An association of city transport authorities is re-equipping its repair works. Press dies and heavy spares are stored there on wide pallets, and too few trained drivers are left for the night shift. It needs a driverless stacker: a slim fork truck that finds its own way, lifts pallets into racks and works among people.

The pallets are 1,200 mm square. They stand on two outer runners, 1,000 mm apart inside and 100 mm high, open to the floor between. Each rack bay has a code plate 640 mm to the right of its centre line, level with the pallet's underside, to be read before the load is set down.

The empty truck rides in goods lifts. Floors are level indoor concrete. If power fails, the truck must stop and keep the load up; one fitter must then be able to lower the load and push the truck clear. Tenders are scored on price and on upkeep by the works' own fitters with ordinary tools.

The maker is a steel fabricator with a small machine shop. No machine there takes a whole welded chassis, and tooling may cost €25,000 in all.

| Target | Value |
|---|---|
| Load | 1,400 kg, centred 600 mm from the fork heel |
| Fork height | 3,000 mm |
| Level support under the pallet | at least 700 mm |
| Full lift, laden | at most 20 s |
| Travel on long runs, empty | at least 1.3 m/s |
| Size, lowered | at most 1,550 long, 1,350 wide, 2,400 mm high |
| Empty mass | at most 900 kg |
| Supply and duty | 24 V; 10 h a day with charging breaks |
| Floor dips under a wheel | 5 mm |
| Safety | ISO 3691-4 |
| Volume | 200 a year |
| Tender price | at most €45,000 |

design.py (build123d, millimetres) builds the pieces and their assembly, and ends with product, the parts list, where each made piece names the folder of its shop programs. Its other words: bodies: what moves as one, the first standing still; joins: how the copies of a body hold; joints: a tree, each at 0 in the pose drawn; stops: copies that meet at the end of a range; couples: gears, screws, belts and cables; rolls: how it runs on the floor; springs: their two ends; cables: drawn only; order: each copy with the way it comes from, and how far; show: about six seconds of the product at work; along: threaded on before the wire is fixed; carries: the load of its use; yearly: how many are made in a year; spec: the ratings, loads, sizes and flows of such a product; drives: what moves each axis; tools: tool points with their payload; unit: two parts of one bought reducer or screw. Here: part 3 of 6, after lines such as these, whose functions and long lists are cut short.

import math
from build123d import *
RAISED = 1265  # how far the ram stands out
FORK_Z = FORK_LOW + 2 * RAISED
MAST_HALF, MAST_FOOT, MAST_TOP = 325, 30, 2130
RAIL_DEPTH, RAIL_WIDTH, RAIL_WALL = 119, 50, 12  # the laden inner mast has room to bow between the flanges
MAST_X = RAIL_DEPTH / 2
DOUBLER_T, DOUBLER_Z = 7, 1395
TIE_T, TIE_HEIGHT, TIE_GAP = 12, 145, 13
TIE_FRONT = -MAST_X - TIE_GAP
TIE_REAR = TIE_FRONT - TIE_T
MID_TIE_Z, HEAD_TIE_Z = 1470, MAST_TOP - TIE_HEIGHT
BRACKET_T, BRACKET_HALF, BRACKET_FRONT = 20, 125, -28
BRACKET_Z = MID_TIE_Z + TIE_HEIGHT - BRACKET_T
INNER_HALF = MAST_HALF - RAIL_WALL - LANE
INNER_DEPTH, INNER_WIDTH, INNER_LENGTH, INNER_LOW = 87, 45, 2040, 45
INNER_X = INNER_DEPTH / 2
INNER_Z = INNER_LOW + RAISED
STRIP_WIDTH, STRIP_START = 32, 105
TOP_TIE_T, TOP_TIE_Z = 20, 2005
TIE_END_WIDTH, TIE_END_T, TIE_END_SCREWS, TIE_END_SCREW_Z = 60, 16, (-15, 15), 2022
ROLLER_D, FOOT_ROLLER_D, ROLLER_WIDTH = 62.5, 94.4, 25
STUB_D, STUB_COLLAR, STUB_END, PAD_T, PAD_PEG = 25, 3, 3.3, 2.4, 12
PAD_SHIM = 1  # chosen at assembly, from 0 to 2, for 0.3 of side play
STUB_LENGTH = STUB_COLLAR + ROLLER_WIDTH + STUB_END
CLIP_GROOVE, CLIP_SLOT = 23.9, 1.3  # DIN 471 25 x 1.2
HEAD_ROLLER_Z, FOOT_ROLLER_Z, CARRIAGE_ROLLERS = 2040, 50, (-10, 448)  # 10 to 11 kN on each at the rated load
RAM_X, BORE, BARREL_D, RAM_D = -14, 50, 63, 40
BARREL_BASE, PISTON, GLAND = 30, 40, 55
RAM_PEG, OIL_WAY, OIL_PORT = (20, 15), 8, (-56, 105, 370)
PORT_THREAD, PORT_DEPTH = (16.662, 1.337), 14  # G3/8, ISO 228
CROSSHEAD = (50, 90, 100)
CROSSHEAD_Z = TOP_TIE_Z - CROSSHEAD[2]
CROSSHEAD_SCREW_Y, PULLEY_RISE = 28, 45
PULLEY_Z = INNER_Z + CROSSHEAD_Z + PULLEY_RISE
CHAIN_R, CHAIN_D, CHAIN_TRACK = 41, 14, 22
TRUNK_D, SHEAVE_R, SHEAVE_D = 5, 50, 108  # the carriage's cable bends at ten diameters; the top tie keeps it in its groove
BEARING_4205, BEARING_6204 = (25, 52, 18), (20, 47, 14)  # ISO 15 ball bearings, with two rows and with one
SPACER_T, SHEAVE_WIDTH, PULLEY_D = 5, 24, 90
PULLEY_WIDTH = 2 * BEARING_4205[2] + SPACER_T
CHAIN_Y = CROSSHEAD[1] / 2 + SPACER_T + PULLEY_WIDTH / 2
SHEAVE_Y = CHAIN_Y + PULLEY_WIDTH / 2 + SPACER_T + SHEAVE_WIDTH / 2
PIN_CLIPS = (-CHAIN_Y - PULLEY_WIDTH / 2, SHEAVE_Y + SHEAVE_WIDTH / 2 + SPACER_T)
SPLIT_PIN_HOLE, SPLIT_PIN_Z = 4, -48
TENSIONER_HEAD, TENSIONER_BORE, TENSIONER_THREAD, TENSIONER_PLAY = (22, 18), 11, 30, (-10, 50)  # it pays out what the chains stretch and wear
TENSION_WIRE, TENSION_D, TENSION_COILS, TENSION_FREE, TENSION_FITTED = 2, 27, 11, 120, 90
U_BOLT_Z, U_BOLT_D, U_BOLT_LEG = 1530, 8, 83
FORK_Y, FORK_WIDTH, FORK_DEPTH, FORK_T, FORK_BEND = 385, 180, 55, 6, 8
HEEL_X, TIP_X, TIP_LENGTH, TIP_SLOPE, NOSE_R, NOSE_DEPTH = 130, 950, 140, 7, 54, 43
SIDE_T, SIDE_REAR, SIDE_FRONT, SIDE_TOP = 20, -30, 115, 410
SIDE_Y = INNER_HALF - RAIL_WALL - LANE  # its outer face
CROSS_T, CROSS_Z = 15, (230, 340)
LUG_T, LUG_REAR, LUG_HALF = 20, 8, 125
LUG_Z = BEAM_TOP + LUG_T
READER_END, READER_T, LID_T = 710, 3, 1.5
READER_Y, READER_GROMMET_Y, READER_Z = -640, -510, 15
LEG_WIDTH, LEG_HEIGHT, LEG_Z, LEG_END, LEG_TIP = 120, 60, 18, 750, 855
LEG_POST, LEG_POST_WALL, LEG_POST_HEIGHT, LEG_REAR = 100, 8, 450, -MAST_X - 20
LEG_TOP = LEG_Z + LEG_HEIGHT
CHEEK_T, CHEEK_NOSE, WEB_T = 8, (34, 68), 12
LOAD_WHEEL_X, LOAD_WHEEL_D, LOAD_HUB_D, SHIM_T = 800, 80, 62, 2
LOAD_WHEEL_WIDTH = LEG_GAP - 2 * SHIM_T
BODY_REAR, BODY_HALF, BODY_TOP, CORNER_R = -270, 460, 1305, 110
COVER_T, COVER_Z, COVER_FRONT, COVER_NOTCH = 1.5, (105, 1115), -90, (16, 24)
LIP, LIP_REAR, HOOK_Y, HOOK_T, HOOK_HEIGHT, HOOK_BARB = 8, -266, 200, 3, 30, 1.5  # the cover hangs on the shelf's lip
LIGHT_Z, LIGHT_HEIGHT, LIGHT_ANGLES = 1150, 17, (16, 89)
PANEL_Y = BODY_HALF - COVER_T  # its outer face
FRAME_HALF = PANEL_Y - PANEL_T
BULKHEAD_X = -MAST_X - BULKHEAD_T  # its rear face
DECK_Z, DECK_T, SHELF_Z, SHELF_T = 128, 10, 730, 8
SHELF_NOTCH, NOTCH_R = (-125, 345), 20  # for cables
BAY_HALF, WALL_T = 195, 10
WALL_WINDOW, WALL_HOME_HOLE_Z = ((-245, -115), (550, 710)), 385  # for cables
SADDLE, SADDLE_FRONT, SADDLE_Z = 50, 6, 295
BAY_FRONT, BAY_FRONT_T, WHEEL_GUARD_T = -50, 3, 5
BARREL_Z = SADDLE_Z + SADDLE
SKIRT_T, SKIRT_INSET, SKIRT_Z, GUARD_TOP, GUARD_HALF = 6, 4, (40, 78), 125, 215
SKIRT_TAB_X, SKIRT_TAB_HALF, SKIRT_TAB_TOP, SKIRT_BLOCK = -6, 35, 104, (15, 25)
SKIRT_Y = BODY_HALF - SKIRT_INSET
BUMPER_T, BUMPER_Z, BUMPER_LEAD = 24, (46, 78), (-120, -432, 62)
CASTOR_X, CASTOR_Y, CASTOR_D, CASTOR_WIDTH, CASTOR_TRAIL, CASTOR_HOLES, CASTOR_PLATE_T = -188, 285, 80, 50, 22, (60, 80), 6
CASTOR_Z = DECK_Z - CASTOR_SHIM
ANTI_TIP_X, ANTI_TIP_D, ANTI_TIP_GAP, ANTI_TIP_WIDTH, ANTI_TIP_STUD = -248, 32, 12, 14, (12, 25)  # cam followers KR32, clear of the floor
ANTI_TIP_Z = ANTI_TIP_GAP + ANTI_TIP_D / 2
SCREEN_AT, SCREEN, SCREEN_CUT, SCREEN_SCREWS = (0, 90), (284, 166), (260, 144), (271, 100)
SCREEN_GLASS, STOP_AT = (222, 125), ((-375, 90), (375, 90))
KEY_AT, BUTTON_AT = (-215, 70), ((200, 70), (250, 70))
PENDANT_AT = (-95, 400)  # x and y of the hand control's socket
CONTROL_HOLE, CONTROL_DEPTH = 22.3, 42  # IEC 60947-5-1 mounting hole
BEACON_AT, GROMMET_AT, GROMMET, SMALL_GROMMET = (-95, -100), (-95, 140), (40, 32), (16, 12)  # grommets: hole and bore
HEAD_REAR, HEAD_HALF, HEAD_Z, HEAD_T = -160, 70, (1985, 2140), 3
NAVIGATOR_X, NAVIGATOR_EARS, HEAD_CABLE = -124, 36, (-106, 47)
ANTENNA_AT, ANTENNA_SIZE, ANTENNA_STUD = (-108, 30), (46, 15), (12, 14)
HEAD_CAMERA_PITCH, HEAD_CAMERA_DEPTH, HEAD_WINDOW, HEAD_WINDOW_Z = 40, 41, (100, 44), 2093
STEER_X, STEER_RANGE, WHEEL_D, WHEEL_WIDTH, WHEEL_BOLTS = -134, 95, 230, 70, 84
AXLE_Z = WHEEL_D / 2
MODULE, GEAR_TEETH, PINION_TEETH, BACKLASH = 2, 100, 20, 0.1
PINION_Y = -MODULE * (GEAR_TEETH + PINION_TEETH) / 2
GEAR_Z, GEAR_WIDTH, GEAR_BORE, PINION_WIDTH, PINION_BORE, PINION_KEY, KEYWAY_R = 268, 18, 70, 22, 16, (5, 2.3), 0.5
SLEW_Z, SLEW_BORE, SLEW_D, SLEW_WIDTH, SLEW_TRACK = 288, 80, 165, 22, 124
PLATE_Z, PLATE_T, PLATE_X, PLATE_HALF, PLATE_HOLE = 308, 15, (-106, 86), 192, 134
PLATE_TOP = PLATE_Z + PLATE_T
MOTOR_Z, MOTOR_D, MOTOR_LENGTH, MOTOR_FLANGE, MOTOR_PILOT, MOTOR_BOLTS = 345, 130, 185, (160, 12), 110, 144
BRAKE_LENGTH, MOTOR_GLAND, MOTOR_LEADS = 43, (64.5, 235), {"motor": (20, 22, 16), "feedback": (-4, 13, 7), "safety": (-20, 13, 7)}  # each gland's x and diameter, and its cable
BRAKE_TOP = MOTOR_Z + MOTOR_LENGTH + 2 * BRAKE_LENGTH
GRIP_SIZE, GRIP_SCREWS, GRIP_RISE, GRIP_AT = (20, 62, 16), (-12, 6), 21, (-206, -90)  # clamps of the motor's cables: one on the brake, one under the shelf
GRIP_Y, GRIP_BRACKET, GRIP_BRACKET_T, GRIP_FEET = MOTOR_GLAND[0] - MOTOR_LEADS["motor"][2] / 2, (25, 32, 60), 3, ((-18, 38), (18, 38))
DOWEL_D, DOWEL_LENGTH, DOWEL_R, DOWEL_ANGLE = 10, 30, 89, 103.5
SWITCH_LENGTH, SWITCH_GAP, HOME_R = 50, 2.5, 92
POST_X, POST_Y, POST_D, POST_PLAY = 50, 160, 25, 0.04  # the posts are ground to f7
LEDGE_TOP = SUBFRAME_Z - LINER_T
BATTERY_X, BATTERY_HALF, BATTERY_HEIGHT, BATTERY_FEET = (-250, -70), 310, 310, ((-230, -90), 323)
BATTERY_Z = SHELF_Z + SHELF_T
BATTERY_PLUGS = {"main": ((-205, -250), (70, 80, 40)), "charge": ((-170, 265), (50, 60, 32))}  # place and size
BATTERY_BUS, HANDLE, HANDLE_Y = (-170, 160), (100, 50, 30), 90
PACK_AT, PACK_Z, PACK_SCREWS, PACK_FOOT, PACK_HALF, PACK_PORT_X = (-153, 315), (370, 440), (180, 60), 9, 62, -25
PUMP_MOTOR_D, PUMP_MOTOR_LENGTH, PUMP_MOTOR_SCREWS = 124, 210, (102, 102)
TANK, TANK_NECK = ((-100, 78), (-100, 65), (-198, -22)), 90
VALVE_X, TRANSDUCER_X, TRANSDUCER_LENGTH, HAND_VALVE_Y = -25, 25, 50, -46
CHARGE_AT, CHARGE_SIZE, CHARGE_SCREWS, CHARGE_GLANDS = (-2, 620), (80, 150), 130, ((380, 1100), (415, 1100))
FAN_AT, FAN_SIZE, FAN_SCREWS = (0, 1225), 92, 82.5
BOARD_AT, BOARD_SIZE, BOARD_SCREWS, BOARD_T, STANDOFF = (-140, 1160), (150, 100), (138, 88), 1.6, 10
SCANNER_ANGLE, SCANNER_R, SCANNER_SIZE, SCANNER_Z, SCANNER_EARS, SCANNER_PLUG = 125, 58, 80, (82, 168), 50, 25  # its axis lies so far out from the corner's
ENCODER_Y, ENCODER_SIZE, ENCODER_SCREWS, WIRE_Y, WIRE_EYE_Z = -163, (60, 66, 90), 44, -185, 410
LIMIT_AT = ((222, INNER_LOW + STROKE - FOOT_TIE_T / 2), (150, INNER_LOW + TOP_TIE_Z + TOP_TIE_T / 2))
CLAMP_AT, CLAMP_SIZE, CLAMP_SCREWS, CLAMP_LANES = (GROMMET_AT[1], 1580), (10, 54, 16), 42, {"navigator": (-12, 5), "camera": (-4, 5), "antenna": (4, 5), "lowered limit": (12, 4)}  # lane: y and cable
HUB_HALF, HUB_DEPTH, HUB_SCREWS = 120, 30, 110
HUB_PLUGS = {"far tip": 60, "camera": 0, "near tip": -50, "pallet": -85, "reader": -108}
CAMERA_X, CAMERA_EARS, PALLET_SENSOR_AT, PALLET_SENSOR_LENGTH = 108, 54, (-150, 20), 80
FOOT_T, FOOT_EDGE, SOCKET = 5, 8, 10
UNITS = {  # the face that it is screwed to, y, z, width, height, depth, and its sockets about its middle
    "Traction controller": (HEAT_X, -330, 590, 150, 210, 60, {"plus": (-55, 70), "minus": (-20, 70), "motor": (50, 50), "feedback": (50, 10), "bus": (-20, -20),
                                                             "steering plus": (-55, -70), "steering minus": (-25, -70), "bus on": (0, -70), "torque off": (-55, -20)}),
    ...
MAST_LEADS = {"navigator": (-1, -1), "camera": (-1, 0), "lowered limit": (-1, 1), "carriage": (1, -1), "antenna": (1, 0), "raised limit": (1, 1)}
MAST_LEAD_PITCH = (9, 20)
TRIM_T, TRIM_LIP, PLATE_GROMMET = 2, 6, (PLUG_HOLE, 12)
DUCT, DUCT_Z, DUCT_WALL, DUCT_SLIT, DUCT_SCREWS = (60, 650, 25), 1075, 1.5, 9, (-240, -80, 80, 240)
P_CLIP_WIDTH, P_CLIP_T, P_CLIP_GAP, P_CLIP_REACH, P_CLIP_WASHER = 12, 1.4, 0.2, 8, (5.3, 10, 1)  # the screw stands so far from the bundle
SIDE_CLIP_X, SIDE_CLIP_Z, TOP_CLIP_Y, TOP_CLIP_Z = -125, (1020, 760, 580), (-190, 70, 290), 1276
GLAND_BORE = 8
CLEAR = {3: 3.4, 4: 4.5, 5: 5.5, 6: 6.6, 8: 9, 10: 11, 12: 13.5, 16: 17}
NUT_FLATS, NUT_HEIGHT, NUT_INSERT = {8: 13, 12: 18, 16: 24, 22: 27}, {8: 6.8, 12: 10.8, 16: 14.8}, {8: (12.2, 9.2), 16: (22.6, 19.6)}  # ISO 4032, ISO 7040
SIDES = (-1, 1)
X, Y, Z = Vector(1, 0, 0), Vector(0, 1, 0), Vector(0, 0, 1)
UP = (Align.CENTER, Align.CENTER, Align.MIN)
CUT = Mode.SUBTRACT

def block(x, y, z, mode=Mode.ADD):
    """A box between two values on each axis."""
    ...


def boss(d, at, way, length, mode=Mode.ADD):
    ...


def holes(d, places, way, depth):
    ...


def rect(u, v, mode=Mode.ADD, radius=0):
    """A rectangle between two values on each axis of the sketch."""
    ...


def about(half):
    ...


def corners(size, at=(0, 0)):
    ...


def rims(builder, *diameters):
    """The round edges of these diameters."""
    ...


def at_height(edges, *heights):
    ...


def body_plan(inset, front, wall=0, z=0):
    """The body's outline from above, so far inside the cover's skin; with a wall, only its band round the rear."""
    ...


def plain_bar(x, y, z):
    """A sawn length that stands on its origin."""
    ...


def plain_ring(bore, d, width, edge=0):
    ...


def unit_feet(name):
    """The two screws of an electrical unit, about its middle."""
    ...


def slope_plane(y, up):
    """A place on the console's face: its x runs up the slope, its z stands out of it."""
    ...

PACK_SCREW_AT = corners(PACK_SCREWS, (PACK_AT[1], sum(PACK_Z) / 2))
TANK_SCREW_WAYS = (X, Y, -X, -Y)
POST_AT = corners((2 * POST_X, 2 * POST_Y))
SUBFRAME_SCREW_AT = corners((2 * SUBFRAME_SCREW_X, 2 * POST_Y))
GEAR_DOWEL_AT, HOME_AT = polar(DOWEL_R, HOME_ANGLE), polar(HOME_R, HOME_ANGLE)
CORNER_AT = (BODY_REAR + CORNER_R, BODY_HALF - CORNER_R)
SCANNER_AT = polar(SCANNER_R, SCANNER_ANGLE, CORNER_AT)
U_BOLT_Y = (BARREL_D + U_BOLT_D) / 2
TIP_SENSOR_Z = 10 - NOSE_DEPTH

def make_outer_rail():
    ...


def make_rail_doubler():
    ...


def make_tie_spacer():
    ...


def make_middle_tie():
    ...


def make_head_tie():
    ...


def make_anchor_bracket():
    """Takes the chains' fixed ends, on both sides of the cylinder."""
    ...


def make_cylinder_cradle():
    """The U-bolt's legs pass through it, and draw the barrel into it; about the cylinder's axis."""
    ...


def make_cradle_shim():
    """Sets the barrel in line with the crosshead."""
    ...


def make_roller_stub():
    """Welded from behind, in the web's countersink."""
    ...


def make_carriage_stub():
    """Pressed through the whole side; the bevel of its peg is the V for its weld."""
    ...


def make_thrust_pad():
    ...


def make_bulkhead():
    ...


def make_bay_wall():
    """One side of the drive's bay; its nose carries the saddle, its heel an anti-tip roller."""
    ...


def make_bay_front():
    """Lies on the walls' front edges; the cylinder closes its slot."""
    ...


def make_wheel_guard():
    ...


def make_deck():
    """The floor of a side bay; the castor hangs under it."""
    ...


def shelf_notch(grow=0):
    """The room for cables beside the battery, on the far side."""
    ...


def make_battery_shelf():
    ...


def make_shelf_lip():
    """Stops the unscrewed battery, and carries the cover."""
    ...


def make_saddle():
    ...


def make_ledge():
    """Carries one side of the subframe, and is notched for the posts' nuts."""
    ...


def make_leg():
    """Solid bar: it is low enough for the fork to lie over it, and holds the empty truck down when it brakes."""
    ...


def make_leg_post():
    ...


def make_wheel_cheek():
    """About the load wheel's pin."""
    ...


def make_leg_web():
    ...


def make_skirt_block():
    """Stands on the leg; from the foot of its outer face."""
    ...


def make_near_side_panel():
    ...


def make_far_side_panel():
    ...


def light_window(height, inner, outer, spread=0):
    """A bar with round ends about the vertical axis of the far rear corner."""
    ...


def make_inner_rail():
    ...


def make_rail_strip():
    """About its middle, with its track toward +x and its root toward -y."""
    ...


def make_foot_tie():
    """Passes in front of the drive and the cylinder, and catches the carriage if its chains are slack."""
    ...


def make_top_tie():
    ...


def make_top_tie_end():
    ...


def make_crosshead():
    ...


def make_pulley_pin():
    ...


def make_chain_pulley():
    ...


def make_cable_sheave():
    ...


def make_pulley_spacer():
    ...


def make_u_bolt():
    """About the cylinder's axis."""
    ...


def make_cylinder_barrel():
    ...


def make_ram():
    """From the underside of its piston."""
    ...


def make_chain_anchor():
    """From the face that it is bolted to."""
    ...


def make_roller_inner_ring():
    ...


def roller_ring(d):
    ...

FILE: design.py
def make_valve_block():
    """The power pack's manifold on its foot plate, about the middle of its underside."""
    height, foot = PACK_Z[1] - PACK_Z[0], BULKHEAD_X - PACK_AT[0]
    with BuildPart() as manifold:
        block((-PACK_HALF, foot), about(PACK_HALF), (0, height))
        block((foot - PACK_FOOT, foot), about(PACK_SCREWS[0] / 2 + 10), (height / 2 - PACK_SCREWS[1] / 2 - 10, height / 2 + PACK_SCREWS[1] / 2 + 10))
        boss(24, (PACK_PORT_X, 0, height / 2), -Y, PACK_HALF + 3)
        boss(20, (-PACK_HALF, 20, height / 2), -X, 26)  # relief valve
        boss(18, (-PACK_HALF, -20, height / 2), -X, 10)  # check valve
        boss(TANK_NECK - 0.1, (0, 0, 0), -Z, 20)
        block(about(25), about(30), (-85, -20))  # gear pump
        boss(14, (0, 0, -85), -Z, 80)
        boss(50, (0, 0, -165), -Z, 22)  # suction strainer
        holes(6, [(x, y, height) for x, y in corners(PUMP_MOTOR_SCREWS)], -Z, 14)
        holes(PORT_THREAD[0], [(PACK_PORT_X, -PACK_HALF - 3, height / 2)], Y, PORT_DEPTH)
        holes(20, [(VALVE_X, PACK_HALF, height / 2)], -Y, 24)
        holes(14, [(TRANSDUCER_X, PACK_HALF, height / 2)], -Y, 14)
        holes(14, [(-PACK_HALF, HAND_VALVE_Y, height / 2)], X, 18)
        for way in TANK_SCREW_WAYS:
            holes(5, [way * TANK_NECK / 2 - Z * 10], -way, 10)
        holes(CLEAR[6], [(foot, y - PACK_AT[1], z - PACK_Z[0]) for y, z in PACK_SCREW_AT], -X, PACK_FOOT)
    return manifold.part


def make_pump_motor():
    with BuildPart() as motor:
        Cylinder(PUMP_MOTOR_D / 2 - 0.5, PUMP_MOTOR_LENGTH, align=UP)
        fillet(motor.edges().group_by(Axis.Z)[-1], 8)
        Box(PUMP_MOTOR_D, PUMP_MOTOR_D, 8, align=UP)
        for side in SIDES:
            boss(14, (-30, side * 22, PUMP_MOTOR_LENGTH), Z, 15)
        holes(CLEAR[6], corners(PUMP_MOTOR_SCREWS), Z, 8)
    return motor.part


def make_oil_tank():
    """About the mouth of its neck."""
    with BuildPart() as tank:
        block(*TANK)
        fillet(tank.edges(), 15)
        with BuildPart(mode=CUT) as room:
            block(*[(low + 3, high - 3) for low, high in TANK])
            fillet(room.edges(), 12)
        boss(TANK_NECK + 10, (0, 0, 0), -Z, -TANK[2][1])
        boss(26, (-72, -68, TANK[2][1]), Z, 14)  # filler and breather
        holes(TANK_NECK, [(0, 0, 0)], -Z, 30)
        for way in TANK_SCREW_WAYS:
            holes(CLEAR[5], [way * (TANK_NECK / 2 - 1) - Z * 10], way, 7)
    return tank.part


def make_lowering_valve():
    with BuildPart() as valve:
        boss(20, (0, 0, 0), -Y, 20)
        boss(38, (0, 0, 0), Y, 48)
        boss(16, (0, 0, 0), Y, 58)
        block(about(12), (12, 36), (0, 34))
    return valve.part


def make_hand_valve():
    """From its seat; a turn of its knob lets the load down to the tank, past the lowering valve."""
    with BuildPart() as valve:
        boss(14, (0, 0, 0), -Z, 15)
        with BuildSketch():
            RegularPolygon(9.5, 6, major_radius=False)
        extrude(amount=10)
        Cylinder(4, 20, align=UP)
        boss(24, (0, 0, 20), Z, 14)
        chamfer(rims(valve, 24), 1.5)
    return valve.part


def make_pressure_sensor():
    """From its seat, with an angled plug."""
    with BuildPart() as sensor:
        boss(14, (0, 0, 0), -Y, 12)
        boss(22, (0, 0, 0), Y, TRANSDUCER_LENGTH)
        boss(12, (0, TRANSDUCER_LENGTH - 8, 0), Z, 25)
    return sensor.part


# ---------------------------------------------------------------- bought: electrics

def make_unit(name):
    """A cased unit on its foot plate, with its sockets at the back."""
    _, _, _, width, height, depth, sockets = UNITS[name]
    with BuildPart() as unit:
        block((-depth, 0), about(width / 2), about(height / 2 - 2 * FOOT_EDGE))
        fillet(unit.edges().filter_by(Axis.X), 4)
        chamfer(unit.edges().group_by(Axis.X)[0], 2)
        block((-FOOT_T, 0), about(width / 2), about(height / 2))
        for y, z in sockets.values():
            boss(15, (-depth, y, z), -X, SOCKET)
        if name == "Computer":
            for x, y, z in map(mast_socket, MAST_LEADS):
                boss(13, (x - BULKHEAD_X, y - UNITS[name][1], z - UNITS[name][2]), -Z, SOCKET)
        holes(CLEAR[5], [(0, y, z) for y, z in unit_feet(name)], -X, FOOT_T)
    return unit.part


def mast_socket(name):
    _, _, z, _, height, *_ = UNITS["Computer"]
    return Vector(*(at + k * pitch for at, k, pitch in zip(GROMMET_AT, MAST_LEADS[name], MAST_LEAD_PITCH)), z + height / 2 - 2 * FOOT_EDGE + SOCKET)


def make_battery():
    """Its sockets are sunk in its top; its four handles take a hand or a hoist's hook."""
    long, wide, deep = HANDLE
    with BuildPart() as battery:
        block(BATTERY_X, about(BATTERY_HALF), (0, BATTERY_HEIGHT))
        fillet(battery.edges().filter_by(Axis.Z), 8)
        block(BATTERY_X, about(BATTERY_FEET[1] + 12), (0, 4))
        for at, size in BATTERY_PLUGS.values():
            with Locations((*at, BATTERY_HEIGHT)):
                Box(size[0] - 10, size[1] - 10, 40, mode=CUT)
        boss(15, (*BATTERY_BUS, BATTERY_HEIGHT), Z, SOCKET)
        for side in SIDES:
            for face in (Plane((sum(BATTERY_X) / 2, side * HANDLE_Y, BATTERY_HEIGHT), x_dir=Y, z_dir=Z), Plane((BATTERY_X[0], side * HANDLE_Y, BATTERY_HEIGHT / 2), x_dir=Y, z_dir=-X)):
                with Locations(face):
                    Box(long, wide, 2 * deep, mode=CUT)
                boss(10, face.from_local_coords((-long / 2, 0, -6)), Y, long)
        holes(CLEAR[8], [(x, side * BATTERY_FEET[1], 0) for x in BATTERY_FEET[0] for side in SIDES], Z, 4)
    return battery.part


def make_battery_plug(name):
    """Touch-proof, and pulled by its bow; from the battery's top."""
    deep, wide, high = BATTERY_PLUGS[name][1]
    with BuildPart() as plug:
        Box(deep, wide, high, align=UP)
        fillet(plug.edges().filter_by(Axis.Z), 5)
        block(about(deep / 2 - 5), about(wide / 2 - 5), (-20, 0))
        with BuildSketch(Plane.YZ.offset(-deep / 2)):
            rect(about(wide / 2 - 6), (high / 2 - 4, high / 2 + 4))
        extrude(amount=-22)
        block((-deep / 2 - 16, -deep / 2), about(wide / 2 - 12), (0, high), CUT)
    return plug.part


def make_charging_plate():
    with BuildPart() as plate:
        block(about(CHARGE_SIZE[0] / 2), (0, 11), about(CHARGE_SIZE[1] / 2))
        chamfer(plate.edges().filter_by(Axis.Z).group_by(Axis.Y)[-1], 8)
        holes(CLEAR[5], [(0, 0, side * CHARGE_SCREWS / 2) for side in SIDES], Y, 11)
    return plate.part


def make_charging_contact():
    return plain_bar(60, 30, 3)


def make_fan():
    """From its outlet's face."""
    with BuildPart() as fan:
        with BuildSketch():
            RectangleRounded(FAN_SIZE, FAN_SIZE, 5)
            Circle(44, mode=CUT)
            with GridLocations(FAN_SCREWS, FAN_SCREWS, 2, 2):
                Circle(2.15, mode=CUT)
            Circle(18.5)
        extrude(amount=25)
        with PolarLocations(30, 4):
            Box(30, 4, 3, align=UP)
        with PolarLocations(29, 7):
            with Locations(Location((0, 0, 14), (40, 0, 0))):
                Box(26, 22, 1.5)
    return fan.part


def make_safety_scanner():
    """Hangs head down from the deck, and looks out through the slit under the cover."""
    low, high = (z - DECK_Z - DECK_T for z in SCANNER_Z)
    with BuildPart() as scanner:
        block(about(SCANNER_SIZE / 2), about(SCANNER_SIZE / 2), (low + 30, high))
        fillet(scanner.edges().filter_by(Axis.Z), 8)
        boss(SCANNER_SIZE - 12, (0, 0, low), Z, 30)
        block(about(9), about(SCANNER_EARS + 7), (0, FOOT_T))
        boss(12, (SCANNER_PLUG, 0, high), Z, SOCKET)
        holes(CLEAR[5], [(0, side * SCANNER_EARS, 0) for side in SIDES], Z, FOOT_T)
    return scanner.part


def make_safety_edge():
    with BuildPart() as edge:
        extrude(body_plan(SKIRT_INSET - BUMPER_T, MAST_X, BUMPER_T, BUMPER_Z[0]), BUMPER_Z[1] - BUMPER_Z[0], dir=Z)
        outside = edge.faces().filter_by(Axis.X).sort_by(Axis.X)[0]
        fillet(outside.edges().filter_by(Axis.Y), 13)
    return edge.part


def make_light_bar():
    with BuildPart() as bar:
        add(light_window(LIGHT_HEIGHT - 1, CORNER_R - COVER_T - 2, CORNER_R + 0.5, -0.8))
        with BuildSketch(Plane.XZ.rotated((0, 0, 180 - LIGHT_ANGLES[1] - 7))):
            rect((CORNER_R - COVER_T - 5, CORNER_R - COVER_T), about(LIGHT_HEIGHT / 2 + 6))
        revolve(axis=Axis.Z, revolution_arc=LIGHT_ANGLES[1] - LIGHT_ANGLES[0] + 14)
    return bar.part


def make_screen_case():
    with BuildPart() as case:
        with BuildSketch():
            RectangleRounded(*SCREEN[::-1], 6)
        extrude(amount=9)
        chamfer(case.edges().group_by(Axis.Z)[-1], 1.5)
        block(about(SCREEN[1] / 2 - 5), about(SCREEN[0] / 2 - 5), (8, 9), CUT)
        block(about(SCREEN_CUT[1] / 2 - 2), about(SCREEN_CUT[0] / 2 - 2), (-30, 0))
        boss(14, (0, 100, -30), -Z, SOCKET)
        holes(3, corners(SCREEN_SCREWS[::-1]), Z, 7)
    return case.part


def make_screen_frame():
    with BuildPart() as frame:
        Box(SCREEN[1] - 10, SCREEN[0] - 10, 1, align=UP)
        Box(SCREEN_GLASS[1] + 2, SCREEN_GLASS[0] + 2, 1, align=UP, mode=CUT)
    return frame.part


def make_screen_glass():
    return plain_bar(*SCREEN_GLASS[::-1], 1)


def control_body(collar, height, depth=CONTROL_DEPTH):
    """A control for a 22 mm hole, from the panel's face."""
    with BuildPart() as body:
        Cylinder(collar / 2, height, align=UP)
        fillet(at_height(rims(body, collar), height), 1)
        boss(22, (0, 0, 0), -Z, 14)
        boss(19, (0, 0, 0), -Z, depth)
    return body.part


def make_stop_collar():
    with BuildPart() as collar:
        add(control_body(29.5, 11))
        Cylinder(28, 2, align=UP)
    return collar.part


def make_stop_head():
    with BuildPart() as head:
        boss(40, (0, 0, 18), Z, 14)
        fillet(at_height(rims(head, 40), 32), 7)
        boss(20, (0, 0, 11), Z, 7)
    return head.part


def make_key_switch():
    with BuildPart() as switch:
        add(control_body(29.5, 6))
        block(about(5), about(1), (2, 6), CUT)
    return switch.part


def make_push_button():
    with BuildPart() as button:
        add(control_body(26, 2))
        Cylinder(8, 3, align=UP)
    return button.part


def make_beacon():
    with BuildPart() as beacon:
        add(control_body(29, 8, 20))
        Cylinder(12, 42, align=UP)
        fillet(at_height(rims(beacon, 24), 42), 6)
    return beacon.part


def make_pendant_socket():
    """With its cap on."""
    return control_body(29.5, 8, 30)


def make_antenna():
    """From the face that it stands on."""
    d, height = ANTENNA_SIZE
    with BuildPart() as antenna:
        Cylinder(d / 2, height, align=UP)
        fillet(at_height(rims(antenna, d), height), 8)
        boss(ANTENNA_STUD[0], (0, 0, 0), -Z, ANTENNA_STUD[1])
    return antenna.part


def edge_trim(opening, t):
    """A rubber channel round an opening in a plate, about the plate's middle; opening gives its outline, grown by so much."""
    lips, edge, inside = (opening(grow) for grow in (TRIM_LIP, 0, -TRIM_T))
    with BuildPart() as trim:
        extrude(lips, t / 2 + TRIM_T, both=True)
        extrude(lips, t / 2, both=True, mode=CUT)
        extrude(edge, t / 2, both=True)
        extrude(inside, t, both=True, mode=CUT)
    return trim.part


def make_window_trim():
    def window(grow):
        with BuildSketch(Plane.XZ) as outline:
            rect(*[(low - grow, high + grow) for low, high in WALL_WINDOW], radius=NOTCH_R + grow)
        return outline.sketch
    return edge_trim(window, WALL_T)


def make_shelf_trim():
    channel = edge_trim(shelf_notch, SHELF_T)
    with BuildPart() as trim:
        add(channel)
        block((BATTERY_X[0], 0), (0, FRAME_HALF - 8), about(SHELF_T), Mode.INTERSECT)
    return trim.part

def make_cable_duct():
    """From the middle of its foot; leads go in and out between its lips."""
    deep, long, high = DUCT
    with BuildPart() as duct:
        with BuildSketch(Plane.XZ):
            rect((-deep, 0), about(high / 2), radius=2)
            rect((DUCT_WALL - deep, -DUCT_WALL), about(high / 2 - DUCT_WALL), CUT)
            rect((-deep, -deep / 2), about(DUCT_SLIT / 2), CUT)
        extrude(amount=long / 2, both=True)
        holes(CLEAR[4], [(0, y, 0) for y in DUCT_SCREWS], -X, DUCT_WALL)
    return duct.part


def make_p_clip(d):
    """From the foot of its screw; the bundle runs along y."""
    r, axis, legs = d / 2 + P_CLIP_T, -d / 2 - P_CLIP_REACH, 2 * P_CLIP_T + P_CLIP_GAP
    with BuildPart() as clip:
        with BuildSketch(Plane.XZ):
            rect((axis, P_CLIP_WIDTH / 2), (0, legs))
            with Locations((axis, r)):
                Circle(r)
                Circle(d / 2, mode=CUT)
            rect((axis, P_CLIP_WIDTH), (P_CLIP_T, P_CLIP_T + P_CLIP_GAP), CUT)
        extrude(amount=P_CLIP_WIDTH / 2, both=True)
        fillet(clip.edges().filter_by(Axis.Z).group_by(Axis.X)[-1], 0.4 * P_CLIP_WIDTH)
        holes(P_CLIP_WASHER[0], [(0, 0, 0)], Z, legs)
    return clip.part


def make_motor_cable_clamp():
    """From the middle of its seat, which faces -y; the cables run along z."""
    deep, wide, high = GRIP_SIZE
    with BuildPart() as clamp:
        with BuildSketch() as outline:
            rect(about(wide / 2), (0, deep))
            fillet(outline.vertices().group_by(Axis.Y)[-1], 8)
            for x, _, d in MOTOR_LEADS.values():
                with Locations((x, 0)):
                    SlotOverall(2 * d, d, rotation=90, mode=CUT)
        extrude(amount=high / 2, both=True)
        holes(CLEAR[4], [(x, 0, 0) for x in GRIP_SCREWS], Y, deep)
    return clamp.part


def make_grommet(hole, bore, panel):
    with BuildPart() as grommet:
        with Locations((0, 0, 1.1), (0, 0, -panel - 1.1)):
            Cylinder(0.6 * hole, 2.2)
        fillet(rims(grommet, 1.2 * hole), 0.9)
        boss(hole, (0, 0, 0), -Z, panel)
        Hole(bore / 2)
    return grommet.part


def make_cable_gland():
    with BuildPart() as gland:
        with BuildSketch():
            RegularPolygon(9.5, 6, major_radius=False)
        extrude(amount=3.5)
        boss(15.2, (0, 0, 0), Z, 5.5)
        boss(21.2, (0, 0, 5.5), Z, 19.5)
        fillet(at_height(rims(gland, 21.2), 25), 4)
        boss(16, (0, 0, 0), -Z, 8)
        Hole(GLAND_BORE / 2)
    return gland.part


def make_cable_clamp():
    """From the middle of its seat."""
    deep, wide, high = CLAMP_SIZE
    with BuildPart() as clamp:
        with BuildSketch():
            rect((-deep, 0), about(wide / 2))
            for y, d in CLAMP_LANES.values():
                with Locations((0, y)):
                    SlotOverall(2 * d, d, mode=CUT)
        extrude(amount=high / 2, both=True)
        holes(CLEAR[4], [(0, side * CLAMP_SCREWS / 2, 0) for side in SIDES], -X, deep)
    return clamp.part


def make_barrel_sensor(d=8, length=SWITCH_LENGTH):
    """From its sensing face; its thread has a pitch of 1."""
    with BuildPart() as sensor:
        Cylinder(d / 2, length - 6, align=UP)
        Cylinder(d / 2 - 1, length, align=UP)
    return sensor.part


def make_navigation_scanner():
    """From the face that it stands on."""
    with BuildPart() as scanner:
        Box(56, 56, 55, align=UP)
        block((-20, -4), about(NAVIGATOR_EARS + 7), (0, 8))
        boss(48, (0, 0, 0), -Z, 36)
        fillet(at_height(rims(scanner, 48), -36), 6)
        boss(12, (18, 0, 55), Z, SOCKET)
        holes(4, [(-12, side * NAVIGATOR_EARS, 0) for side in SIDES], Z, 8)
    return scanner.part


def make_obstacle_camera():
    """From the middle of its top, between its screws; it looks down at the floor behind the body."""
    brow, look = Vector(-20, 0, -18), -Vector(math.cos(math.radians(HEAD_CAMERA_PITCH)), 0, math.sin(math.radians(HEAD_CAMERA_PITCH)))
    chin = brow + Vector(-look.Z, 0, look.X) * (HEAD_CAMERA_DEPTH + brow.Z) / -look.X
    with BuildPart() as camera:
        with BuildSketch(Plane.XZ):
            Polygon((brow.X, 0), (brow.X, brow.Z), (chin.X, chin.Z), (16, chin.Z), (16, 0), align=None)
        extrude(amount=50, both=True)
        for y in (-28, 0, 28):
            boss(14, (brow + chin) / 2 + Y * y, look, 2)
        boss(12, (8, 40, -HEAD_CAMERA_DEPTH), -Z, SOCKET)
        holes(4, [(0, side * NAVIGATOR_EARS, 0) for side in SIDES], -Z, 8)
    return camera.part


def make_pallet_camera():
    with BuildPart() as camera:
        block(about(18), about(45), (0, 36))
        block(about(8), about(CAMERA_EARS + 7), (0, FOOT_T))
        for y in (-26, 0, 26):
            boss(14, (18, y, 18), X, 2)
        boss(12, (0, 0, 36), Z, SOCKET)
        holes(CLEAR[4], [(0, side * CAMERA_EARS, 0) for side in SIDES], Z, FOOT_T)
    return camera.part


def make_code_reader():
    """From the middle of its front."""
    with BuildPart() as reader:
        block((-42, 0), about(25), about(38))
        boss(32, (0, 0, 0), X, READER_T)
        boss(12, (-27, 25, 0), Y, SOCKET)
        holes(4, [(0, 0, side * 30) for side in SIDES], -X, 8)
    return reader.part


def make_carriage_hub():
    """From the middle of its foot."""
    with BuildPart() as hub:
        block((-HUB_DEPTH, 0), about(HUB_HALF), about(30))
        fillet(hub.edges().filter_by(Axis.X), 4)
        for y in HUB_PLUGS.values():
            boss(14, (-HUB_DEPTH / 2, y, -30), -Z, SOCKET)
        boss(14, (-HUB_DEPTH / 2, HUB_HALF, 0), Y, SOCKET)
        holes(CLEAR[5], [(0, side * HUB_SCREWS, 0) for side in SIDES], -X, HUB_DEPTH)
    return hub.part


def make_wire_encoder():
    """From the middle of its foot."""
    deep, wide, high = ENCODER_SIZE
    with BuildPart() as encoder:
        Box(*ENCODER_SIZE, align=UP)
        fillet(encoder.edges().filter_by(Axis.Z), 6)
        boss(10, (0, WIRE_Y - ENCODER_Y, high), Z, 12)
        boss(12, (10 - deep / 2, wide / 2 - 10, high), Z, SOCKET)
        holes(5, [(0, y, 0) for y in about(ENCODER_SCREWS / 2)], Z, 12)
    return encoder.part


def make_wire_eye():
    reach = SIDE_Y - SIDE_T + WIRE_Y
    with BuildPart() as eye:
        Cylinder(3, 13, align=UP)
        boss(12, (0, 0, 0), -Z, reach - 7)
        with Locations(Location((0, 0, -reach), (90, 0, 0))):
            Torus(7, 2)
    return eye.part


# ---------------------------------------------------------------- bought: standard parts

SCREW_HEADS = {"ISO4762": {3: (5.5, 2.5), 4: (7, 3), 5: (8.5, 4), 6: (10, 5), 8: (13, 6), 10: (16, 8), 12: (18, 10)}, "ISO7380": {3: (5.7, 2), 4: (7.6, 2.5), 5: (9.5, 3)},
               "ISO10642": {5: (11.2, 3), 10: (22.4, 6)}, "ISO4026": {4: (4, 2), 8: (8, 4)}}  # head and key
SCREWS = {  # each goes in with medium thread locker, but those of covers and lids
    "Tie screw": ("ISO10642", 10, 25), "Crosshead screw": ("ISO4762", 12, 40), "Crosshead set screw": ("ISO4026", 8, 12), "Cylinder screw": ("ISO4762", 10, 70),
    "Load pin screw": ("ISO4026", 4, 12), "Castor screw": ("ISO4762", 8, 20), "Wheel screw": ("ISO4762", 10, 20), "Outer ring screw": ("ISO4762", 5, 25),
    "Inner ring screw": ("ISO4762", 5, 65), "Motor screw": ("ISO4762", 8, 25), "Gearhead screw": ("ISO4762", 5, 25), "Pinion screw": ("ISO4762", 6, 16),
    "Input screw": ("ISO4762", 6, 20), "Pump motor screw": ("ISO4762", 6, 20), "Tank screw": ("ISO4762", 5, 12), "Clamp screw": ("ISO4762", 4, 16),
    "Bump stop screw": ("ISO4762", 8, 25), "Pack screw": ("ISO4762", 6, 16), "Battery screw": ("ISO4762", 8, 12), "Heat plate screw": ("ISO4762", 6, 16),
    "Unit screw": ("ISO4762", 5, 12), "Controller screw": ("ISO4762", 5, 14), "Fan screw": ("ISO4762", 4, 30), "Board screw": ("ISO4762", 3, 6),
    "Scanner screw": ("ISO4762", 5, 12), "Charging screw": ("ISO4762", 5, 16), "Encoder screw": ("ISO4762", 5, 60), "Head screw": ("ISO4762", 6, 12),
    "Head sensor screw": ("ISO7380", 4, 10), "Head cover screw": ("ISO7380", 3, 5), "Hub screw": ("ISO4762", 5, 40), "Camera screw": ("ISO4762", 4, 12),
    "Reader screw": ("ISO7380", 4, 10), "Reader lid screw": ("ISO7380", 3, 5), "Reader lid rear screw": ("ISO7380", 3, 8),
    "Subframe screw": ("ISO4762", 12, 45), "Motor clamp screw": ("ISO7380", 4, 25), "Cable bracket screw": ("ISO4762", 4, 10), "Duct screw": ("ISO4762", 4, 8), "Clip screw": ("ISO4762", 5, 8),
    "Skirt screw": ("ISO10642", 5, 16), "Cover screw": ("ISO7380", 5, 8), "Cover rest": ("ISO7380", 5, 6), "Console screw": ("ISO7380", 5, 8), "Screen screw": ("ISO4762", 3, 8),
}


def make_screw(name):
    kind, d, length = SCREWS[name]
    head, key = SCREW_HEADS[kind][d]
    top = {"ISO4762": d, "ISO7380": 0.55 * d}.get(kind, 0)
    with BuildPart() as screw:
        boss(d, (0, 0, 0), -Z, length)
        chamfer(screw.edges().group_by(Axis.Z)[0], min(0.1 * d, 0.6))
        if kind == "ISO4762":
            Cylinder(head / 2, top, align=UP)
            chamfer(screw.edges().group_by(Axis.Z)[-1], 0.08 * d)
        elif kind == "ISO7380":
            Cylinder(head / 2, top, align=UP)
            fillet(screw.edges().group_by(Axis.Z)[-1], 0.8 * top)
        elif kind == "ISO10642":
            Cone(head / 2, d / 2, (head - d) / 2, rotation=(180, 0, 0), align=UP)
        with BuildSketch(Plane.XY.offset(top)):
            RegularPolygon(key / 2, 6, major_radius=False)
        extrude(amount=-0.4 * d, mode=CUT)
    return screw.part


def make_nut(d, height=None):
    with BuildPart() as nut:
        with BuildSketch():
            RegularPolygon(NUT_FLATS[d] / 2, 6, major_radius=False, rotation=30)
            Circle(d / 2, mode=CUT)
        extrude(amount=height or NUT_HEIGHT[d])
    return nut.part


def make_lock_nut(d):
    collar, height = NUT_INSERT[d]
    with BuildPart() as nut:
        add(make_nut(d))
        Cylinder(collar / 2, height, align=UP)
        chamfer(at_height(rims(nut, collar), height), 0.1 * d)
        Hole(d / 2)
    return nut.part


def make_dowel():
    with BuildPart() as dowel:
        Cylinder(DOWEL_D / 2, DOWEL_LENGTH, align=UP)
        chamfer(rims(dowel, DOWEL_D), 0.6)
    return dowel.part


def make_circlip():
    inner = CLIP_GROOVE / 2
    with BuildPart() as clip:
        with BuildSketch():
            with Locations((0, 0.6)):
                Circle(inner + 2.4)
            rect(about(6.1), (-inner - 4, -7))
            Circle(inner, mode=CUT)
            rect(about(2.1), (-2 * inner, 0), CUT)
            with Locations((-4.1, -inner - 1.8), (4.1, -inner - 1.8)):
                Circle(1, mode=CUT)
        extrude(amount=1.2)
    return clip.part


def make_split_pin():
    """ISO 1234 4 x 25, opened behind an M16 stud; from the foot of its eye."""
    d, gap, eye_r, eye_z, turn = 3.6, 0.04, 1.8, 4.5, math.radians(60)
    foot_r = (eye_z ** 2 + gap ** 2 - eye_r ** 2) / (2 * (eye_r - gap))
    neck = ((foot_r + gap) * eye_r / (foot_r + eye_r), foot_r * eye_z / (foot_r + eye_r))
    with BuildPart() as pin:
        for side, length in ((1, 29), (-1, 25)):
            with BuildSketch() as section:
                Circle(d / 2)
                rect((side * gap, -side * d), about(d), CUT)
            bent, tail = (side * (gap + d - d * math.cos(turn)), -16 - d * math.sin(turn)), length - 16 - d * turn
            with BuildLine(Plane.XZ) as leg:
                Line((side * gap, 0), (side * gap, -16))
                TangentArc((side * gap, -16), bent, tangent=(0, -1))
                Line(bent, (bent[0] + side * tail * math.sin(turn), bent[1] - tail * math.cos(turn)))
            sweep(section.sketch, path=leg.line)
        with BuildLine(Plane.XZ) as eye:
            foot = TangentArc((-gap, 0), (-neck[0], neck[1]), tangent=(0, 1))
            loop = TangentArc(foot @ 1, neck, tangent=foot % 1)
            TangentArc(neck, (gap, 0), tangent=loop % 1)
        sweep(section.sketch, path=eye.line)
    return pin.part


def make_inner_ring(bearing):
    return plain_ring(bearing[0], bearing[0] + 8.6, bearing[2])


def make_outer_ring(bearing):
    return plain_ring(bearing[0] + 8.7, bearing[1], bearing[2], 0.6)


def make_standoff():
    with BuildPart() as standoff:
        with BuildSketch():
            RegularPolygon(2.75, 6, major_radius=False)
        extrude(amount=STANDOFF)
        boss(3, (0, 0, 0), -Z, 6)
        holes(3, [(0, 0, STANDOFF)], -Z, 6)
    return standoff.part


# ---------------------------------------------------------------- places

def facing(at, way, across=None):
    """The place at which a piece's z points that way."""
    return Plane(at, x_dir=across, z_dir=way).location


def each(piece, places):
    return [place * piece for place in places]


def screws(name, places, way=None):
    """Screws with their heads toward that way; places without it are whole placements."""
    return each(make_screw(name), [facing(at, way) for at in places] if way else places)


def turned_to(side):
    return Rot(0, 0, 90 - 90 * side)


CARRIAGE = Pos(0, 0, FORK_Z)
STEER = Pos(STEER_X, 0, 0)
HEAD_STUBS = [facing((0, s * (MAST_HALF - RAIL_WALL), HEAD_ROLLER_Z), -s * Y) for s in SIDES]
FOOT_STUBS = [facing((0, s * INNER_HALF, INNER_Z + FOOT_ROLLER_Z), s * Y) for s in SIDES]
CARRIAGE_STUBS = [facing((0, s * SIDE_Y, FORK_Z + z), s * Y) for s in SIDES for z in CARRIAGE_ROLLERS]
STUBS = HEAD_STUBS + CARRIAGE_STUBS + FOOT_STUBS
STRIPS = [facing((k * (INNER_X - RAIL_WALL / 2), s * (INNER_HALF + STRIP_WIDTH / 2), INNER_Z + (STRIP_START + INNER_LENGTH) / 2), -k * s * Z, -k * X) for s in SIDES for k in SIDES]
TIPS = [Location((TIP_X + FORK_T * math.sin(math.radians(TIP_SLOPE)), s * FORK_Y, FORK_Z), (0, TIP_SLOPE, 0)) for s in SIDES]
NOSES = [Pos(TIP_X, s * FORK_Y, FORK_Z) for s in SIDES]
PIN = facing((RAM_X, 0, PULLEY_Z), Y, X)
PULLEY_BEARINGS = [PIN * Pos(0, 0, s * CHAIN_Y + z) for s in SIDES for z in (-PULLEY_WIDTH / 2, SPACER_T / 2)]
PIN_CIRCLIPS = [PIN * Pos(0, 0, y + 0.05) for y in (PIN_CLIPS[0] - CLIP_SLOT, PIN_CLIPS[1])]
SPACER_YS = [y - SPACER_T / 2 for y in (*about((CROSSHEAD[1] + SPACER_T) / 2), *about(CHAIN_Y), *(SHEAVE_Y + s * (SHEAVE_WIDTH + SPACER_T) / 2 for s in SIDES))]
LOAD_AXLES = [facing((LOAD_WHEEL_X, s * FORK_Y, LOAD_WHEEL_D / 2), Y, X) for s in SIDES]
LOAD_BEARINGS = [axle * Pos(0, 0, z) for axle in LOAD_AXLES for z in (-LOAD_WHEEL_WIDTH / 2, LOAD_WHEEL_WIDTH / 2 - BEARING_6204[2])]
CHEEK_YS = [s * FORK_Y + k * (LEG_WIDTH - CHEEK_T) / 2 for s in SIDES for k in SIDES]
ANCHORS = [*[Pos(RAM_X - CHAIN_R, s * CHAIN_Y, BRACKET_Z + BRACKET_T) for s in SIDES], *[Pos(RAM_X + CHAIN_R, s * CHAIN_Y, FORK_Z + LUG_Z) for s in SIDES]]
SPLIT_PINS = [anchor * facing((8 * way, 0, SPLIT_PIN_Z), way * X, Y) for anchor, way in zip(ANCHORS, (1, 1, -1, -1))]
TENSIONER = Pos(RAM_X - CHAIN_R, SHEAVE_Y, BRACKET_Z + BRACKET_T - TENSIONER_PLAY[0])
TENSION_SEAT = Pos(RAM_X - CHAIN_R, SHEAVE_Y, BRACKET_Z - TENSION_FITTED)
CASTORS = [Pos(CASTOR_X, s * CASTOR_Y, CASTOR_Z) for s in SIDES]
ANTI_TIPS = [facing((ANTI_TIP_X, s * BAY_HALF, ANTI_TIP_Z), -s * Y) for s in SIDES]
POSTS = [STEER * Pos(x, y, 0) for x, y in POST_AT]
SUBFRAME_FEET = [STEER * Pos(x, y, LEDGE_TOP) for x, y in SUBFRAME_SCREW_AT]
WHEEL = facing((STEER_X, 0, AXLE_Z), -Y, X)
AXLE = facing((STEER_X, 0, AXLE_Z), Y, X)
MOTOR = Pos(STEER_X, 0, MOTOR_Z)
BRAKES = [MOTOR * Pos(0, 0, MOTOR_LENGTH + k * BRAKE_LENGTH) for k in (0, 1)]
GEARHEAD = Pos(STEER_X, PINION_Y, PLATE_TOP)
PINION = Pos(STEER_X, PINION_Y, SLEW_Z - PINION_WIDTH) * Rot(0, 0, 180 / PINION_TEETH)
PACK = Pos(*PACK_AT, PACK_Z[0])
VALVE, TRANSDUCER = (PACK * Pos(x, PACK_HALF, (PACK_Z[1] - PACK_Z[0]) / 2) for x in (VALVE_X, TRANSDUCER_X))
PORTS = [facing(OIL_PORT, -X, Z), PACK * facing((PACK_PORT_X, -PACK_HALF - 3, (PACK_Z[1] - PACK_Z[0]) / 2), -Y, Z)]
PLUG_PLACES = {name: Pos(*at, BATTERY_Z + BATTERY_HEIGHT) for name, (at, _) in BATTERY_PLUGS.items()}
BOARD = facing((BULKHEAD_X - STANDOFF, *BOARD_AT), -X, -Y)
SCANNERS = [Pos(SCANNER_AT[0], s * SCANNER_AT[1], DECK_Z + DECK_T) * Rot(0, 0, s * SCANNER_ANGLE) for s in SIDES]
LIGHTS = [Pos(CORNER_AT[0], s * CORNER_AT[1], LIGHT_Z) * Rot(90 - 90 * s, 0, 0) for s in SIDES]
SCREEN_PLACE, KEY_PLACE, BEACON = slope_plane(*SCREEN_AT).location, slope_plane(*KEY_AT).location, Pos(*BEACON_AT, BODY_TOP)
STOPS, BUTTONS = ([slope_plane(*at).location for at in places] for places in (STOP_AT, BUTTON_AT))
HOME = STEER * Pos(*HOME_AT, PLATE_Z - 2)
LIMITS = [facing((-INNER_X - SWITCH_GAP, y, z), -X) for y, z in LIMIT_AT]
TIP_SENSORS = [tip * facing((TIP_LENGTH - 0.5, 0, TIP_SENSOR_Z), -X) for tip in NOSES]
TIP_NUT_X = TIP_LENGTH - NOSE_R + math.sqrt((NOSE_R - FORK_T) ** 2 - 6.5 ** 2)
SENSOR_NUTS = [*[tip * facing((TIP_NUT_X, 0, TIP_SENSOR_Z), -X, Y) for tip in NOSES], STEER * Pos(*HOME_AT, PLATE_TOP), *[facing((TIE_REAR, y, z), -X) for y, z in LIMIT_AT]]
NAVIGATOR = Pos(NAVIGATOR_X, 0, HEAD_Z[0] + HEAD_T)
HEAD_CAMERA = Pos(NAVIGATOR_X - 12, 0, HEAD_Z[1] - HEAD_T)
HUB = CARRIAGE * Pos(SIDE_FRONT - CROSS_T, 0, sum(CROSS_Z) / 2)
PALLET_CAMERA, PALLET_SENSOR = CARRIAGE * Pos(CAMERA_X, 0, LUG_Z), CARRIAGE * facing((HEEL_X - 1, *PALLET_SENSOR_AT), -X)
GLANDS = [TENSIONER * Pos(0, 0, TENSIONER_HEAD[1]), Pos(RAM_X + SHEAVE_R, SHEAVE_Y, FORK_Z + LUG_Z), *[facing((BULKHEAD_X, *at), -X) for at in CHARGE_GLANDS]]
CLAMP = Pos(TIE_REAR, *CLAMP_AT)
READER = CARRIAGE * Pos(HEEL_X - READER_T, READER_Y, READER_Z)
ENCODER, WIRE_EYE = Pos(RAM_X, ENCODER_Y, BARREL_Z), CARRIAGE * facing((RAM_X, SIDE_T - SIDE_Y, WIRE_EYE_Z), -Y, Z)
CHARGE = Pos(CHARGE_AT[0], PANEL_Y, CHARGE_AT[1])
HAND_VALVE = PACK * facing((-PACK_HALF, HAND_VALVE_Y, (PACK_Z[1] - PACK_Z[0]) / 2), -X)
PENDANT, ANTENNA = Pos(*PENDANT_AT, BODY_TOP), Pos(*ANTENNA_AT, HEAD_Z[1])
GRIPS = [STEER * Pos(0, GRIP_Y, BRAKE_TOP + GRIP_RISE), facing((*GRIP_AT, SHELF_Z), -Y, -X)]
P_CLIPS = {"near": [facing((SIDE_CLIP_X, -FRAME_HALF, z), Y, X) for z in SIDE_CLIP_Z[:2]], "low": [facing((SIDE_CLIP_X, -FRAME_HALF, SIDE_CLIP_Z[2]), Y, X)],
           "far": [facing((SIDE_CLIP_X, FRAME_HALF, z), -Y, X) for z in SIDE_CLIP_Z], "top": [facing((BULKHEAD_X, y, TOP_CLIP_Z), -X, -Z) for y in TOP_CLIP_Y]}
P_CLIP_TOPS = [place * Pos(0, 0, 2 * P_CLIP_T + P_CLIP_GAP) for places in P_CLIPS.values() for place in places]

if __name__ == "__main__":
    assembly = Compound(children=[
        Pos(BULKHEAD_X, 0, 0) * make_bulkhead(),  # Bulkhead-1
        *each(make_outer_rail(), [Pos(0, s * MAST_HALF, MAST_FOOT) * turned_to(-s) for s in SIDES]),  # Outer rail
        *each(make_rail_doubler(), [Pos(MAST_X + DOUBLER_T / 2, s * (MAST_HALF - RAIL_WIDTH / 2), DOUBLER_Z) for s in SIDES]),  # Rail doubler
        *each(make_tie_spacer(), [Pos(TIE_FRONT + TIE_GAP / 2, s * (MAST_HALF - RAIL_WIDTH / 2), z) for z in (MID_TIE_Z, HEAD_TIE_Z) for s in SIDES]),  # Tie spacer
        Pos(TIE_REAR, 0, MID_TIE_Z) * make_middle_tie(),  # Middle tie-1
        Pos(TIE_REAR, 0, HEAD_TIE_Z) * make_head_tie(),  # Head tie-1
        Pos(RAM_X, 0, BRACKET_Z) * make_anchor_bracket(),  # Anchor bracket-1
        *each(make_bay_wall(), [Pos(0, s * (BAY_HALF + WALL_T / 2), 0) for s in SIDES]),  # Bay wall
        *each(make_ledge(), [Pos(STEER_X, s * POST_Y, LEDGE_TOP) * turned_to(s) for s in SIDES]),  # Ledge
        Pos(RAM_X, 0, SADDLE_Z) * make_saddle(),  # Saddle-1
        Pos(BAY_FRONT, 0, 0) * make_bay_front(),  # Bay front-1
        Pos(SADDLE_FRONT - WHEEL_GUARD_T / 2, 0, SKIRT_Z[0]) * make_wheel_guard(),  # Wheel guard-1
        *each(make_deck(), [Pos(0, 0, DECK_Z + DECK_T / 2) * Rot(90 - 90 * s, 0, 0) for s in SIDES]),  # Deck
        Pos(0, 0, SHELF_Z) * make_battery_shelf(),  # Battery shelf-1
        Pos(LIP_REAR + LIP / 2, 0, BATTERY_Z) * make_shelf_lip(),  # Shelf lip-1
        *each(make_leg(), [Pos((LEG_REAR + LEG_END) / 2, s * FORK_Y, LEG_Z) for s in SIDES]),  # Leg
        *each(make_leg_post(), [Pos(LEG_POST / 2 - MAST_X, s * (MAST_HALF + LEG_POST / 2), LEG_TOP) for s in SIDES]),  # Leg post
        *each(make_wheel_cheek(), [Pos(LOAD_WHEEL_X, y, LOAD_WHEEL_D / 2) for y in CHEEK_YS]),  # Wheel cheek
        *each(make_leg_web(), [Pos(LEG_TIP - WEB_T / 2, s * FORK_Y, CHEEK_NOSE[0]) for s in SIDES]),  # Leg web
        *each(make_skirt_block(), [Pos(SKIRT_TAB_X, s * (SKIRT_Y - SKIRT_T), LEG_TOP) * turned_to(s) for s in SIDES]),  # Skirt block
        Pos(MAST_X, -PANEL_Y, 0) * make_near_side_panel(),  # Near side panel-1
        Pos(MAST_X, PANEL_Y, 0) * make_far_side_panel(),  # Far side panel-1

        *each(make_roller_stub(), HEAD_STUBS + FOOT_STUBS),  # Roller stub
        *each(make_carriage_stub(), CARRIAGE_STUBS),  # Carriage stub
        *each(make_roller_inner_ring(), [stub * Pos(0, 0, STUB_COLLAR) for stub in HEAD_STUBS + CARRIAGE_STUBS]),  # Roller inner ring
        *each(roller_ring(ROLLER_D), [stub * Pos(0, 0, STUB_COLLAR) for stub in HEAD_STUBS + CARRIAGE_STUBS]),  # Roller
        *each(make_roller_inner_ring(), [stub * Pos(0, 0, STUB_COLLAR) for stub in FOOT_STUBS]),  # Foot roller inner ring
        *each(roller_ring(FOOT_ROLLER_D), [stub * Pos(0, 0, STUB_COLLAR) for stub in FOOT_STUBS]),  # Foot roller
        *each(make_circlip(), [*[stub * Pos(0, 0, STUB_COLLAR + ROLLER_WIDTH + 0.05) for stub in STUBS], *PIN_CIRCLIPS]),  # Circlip
        *each(plain_ring(PAD_PEG + 0.2, 18, PAD_SHIM), [stub * Pos(0, 0, STUB_LENGTH) for stub in STUBS]),  # Pad shim
        *each(make_thrust_pad(), [stub * Pos(0, 0, STUB_LENGTH + PAD_SHIM) for stub in STUBS]),  # Thrust pad

        *each(make_inner_rail(), [Pos(0, s * INNER_HALF, INNER_Z) * turned_to(-s) for s in SIDES]),  # Inner rail
        *each(make_rail_strip(), STRIPS),  # Rail strip
        Pos(0, 0, INNER_Z) * make_foot_tie(),  # Foot tie-1
        Pos(0, 0, INNER_Z + TOP_TIE_Z) * make_top_tie(),  # Top tie-1
        *each(make_top_tie_end(), [Pos(0, s * (INNER_HALF - RAIL_WALL - TIE_END_T / 2), INNER_Z + TOP_TIE_Z) for s in SIDES]),  # Top tie end
        *screws("Tie screw", [facing((x, s * INNER_HALF, INNER_Z + TIE_END_SCREW_Z), s * Y) for s in SIDES for x in TIE_END_SCREWS]),  # Tie screw

        Pos(RAM_X, 0, BARREL_Z) * make_cylinder_barrel(),  # Cylinder barrel-1
        Pos(RAM_X, 0, BARREL_Z + BARREL_BASE + RAISED) * make_ram(),  # Ram-1
        *screws("Cylinder screw", [(RAM_X, 0, SADDLE_Z)], -Z),  # Cylinder screw
        Pos(RAM_X, 0, U_BOLT_Z) * make_cylinder_cradle(),  # Cylinder cradle-1
        facing((TIE_FRONT, 0, U_BOLT_Z), X, -Y) * make_cradle_shim(),  # Cradle shim-1
        Pos(RAM_X, 0, U_BOLT_Z) * make_u_bolt(),  # U-bolt-1
        *each(make_lock_nut(U_BOLT_D), [facing((TIE_REAR, s * U_BOLT_Y, U_BOLT_Z), -X) for s in SIDES]),  # U-bolt nut
        Pos(RAM_X, 0, INNER_Z + CROSSHEAD_Z) * make_crosshead(),  # Crosshead-1
        *screws("Crosshead screw", [(RAM_X, s * CROSSHEAD_SCREW_Y, INNER_Z + TOP_TIE_Z + TOP_TIE_T) for s in SIDES], Z),  # Crosshead screw
        *screws("Crosshead set screw", [(RAM_X + RAM_PEG[0] / 2 + 12, 0, INNER_Z + CROSSHEAD_Z + RAM_PEG[1] / 2 + 1), (RAM_X + STUB_D / 2 + 12, 0, PULLEY_Z)], X),  # Crosshead set screw
        PIN * make_pulley_pin(),  # Pulley pin-1
        *each(make_chain_pulley(), [PIN * Pos(0, 0, s * CHAIN_Y) for s in SIDES]),  # Chain pulley
        *each(make_inner_ring(BEARING_4205), PULLEY_BEARINGS),  # Pulley bearing inner ring
        *each(make_outer_ring(BEARING_4205), PULLEY_BEARINGS),  # Pulley bearing outer ring
        *each(make_pulley_spacer(), [PIN * Pos(0, 0, y) for y in SPACER_YS]),  # Pulley spacer
        PIN * Pos(0, 0, SHEAVE_Y) * make_cable_sheave(),  # Cable sheave-1
        *each(make_chain_anchor(), ANCHORS),  # Chain anchor
        *each(make_nut(16), ANCHORS),  # Anchor nut
        *each(make_lock_nut(16), [anchor * facing((0, 0, -LUG_T), -Z) for anchor in ANCHORS]),  # Anchor lock nut
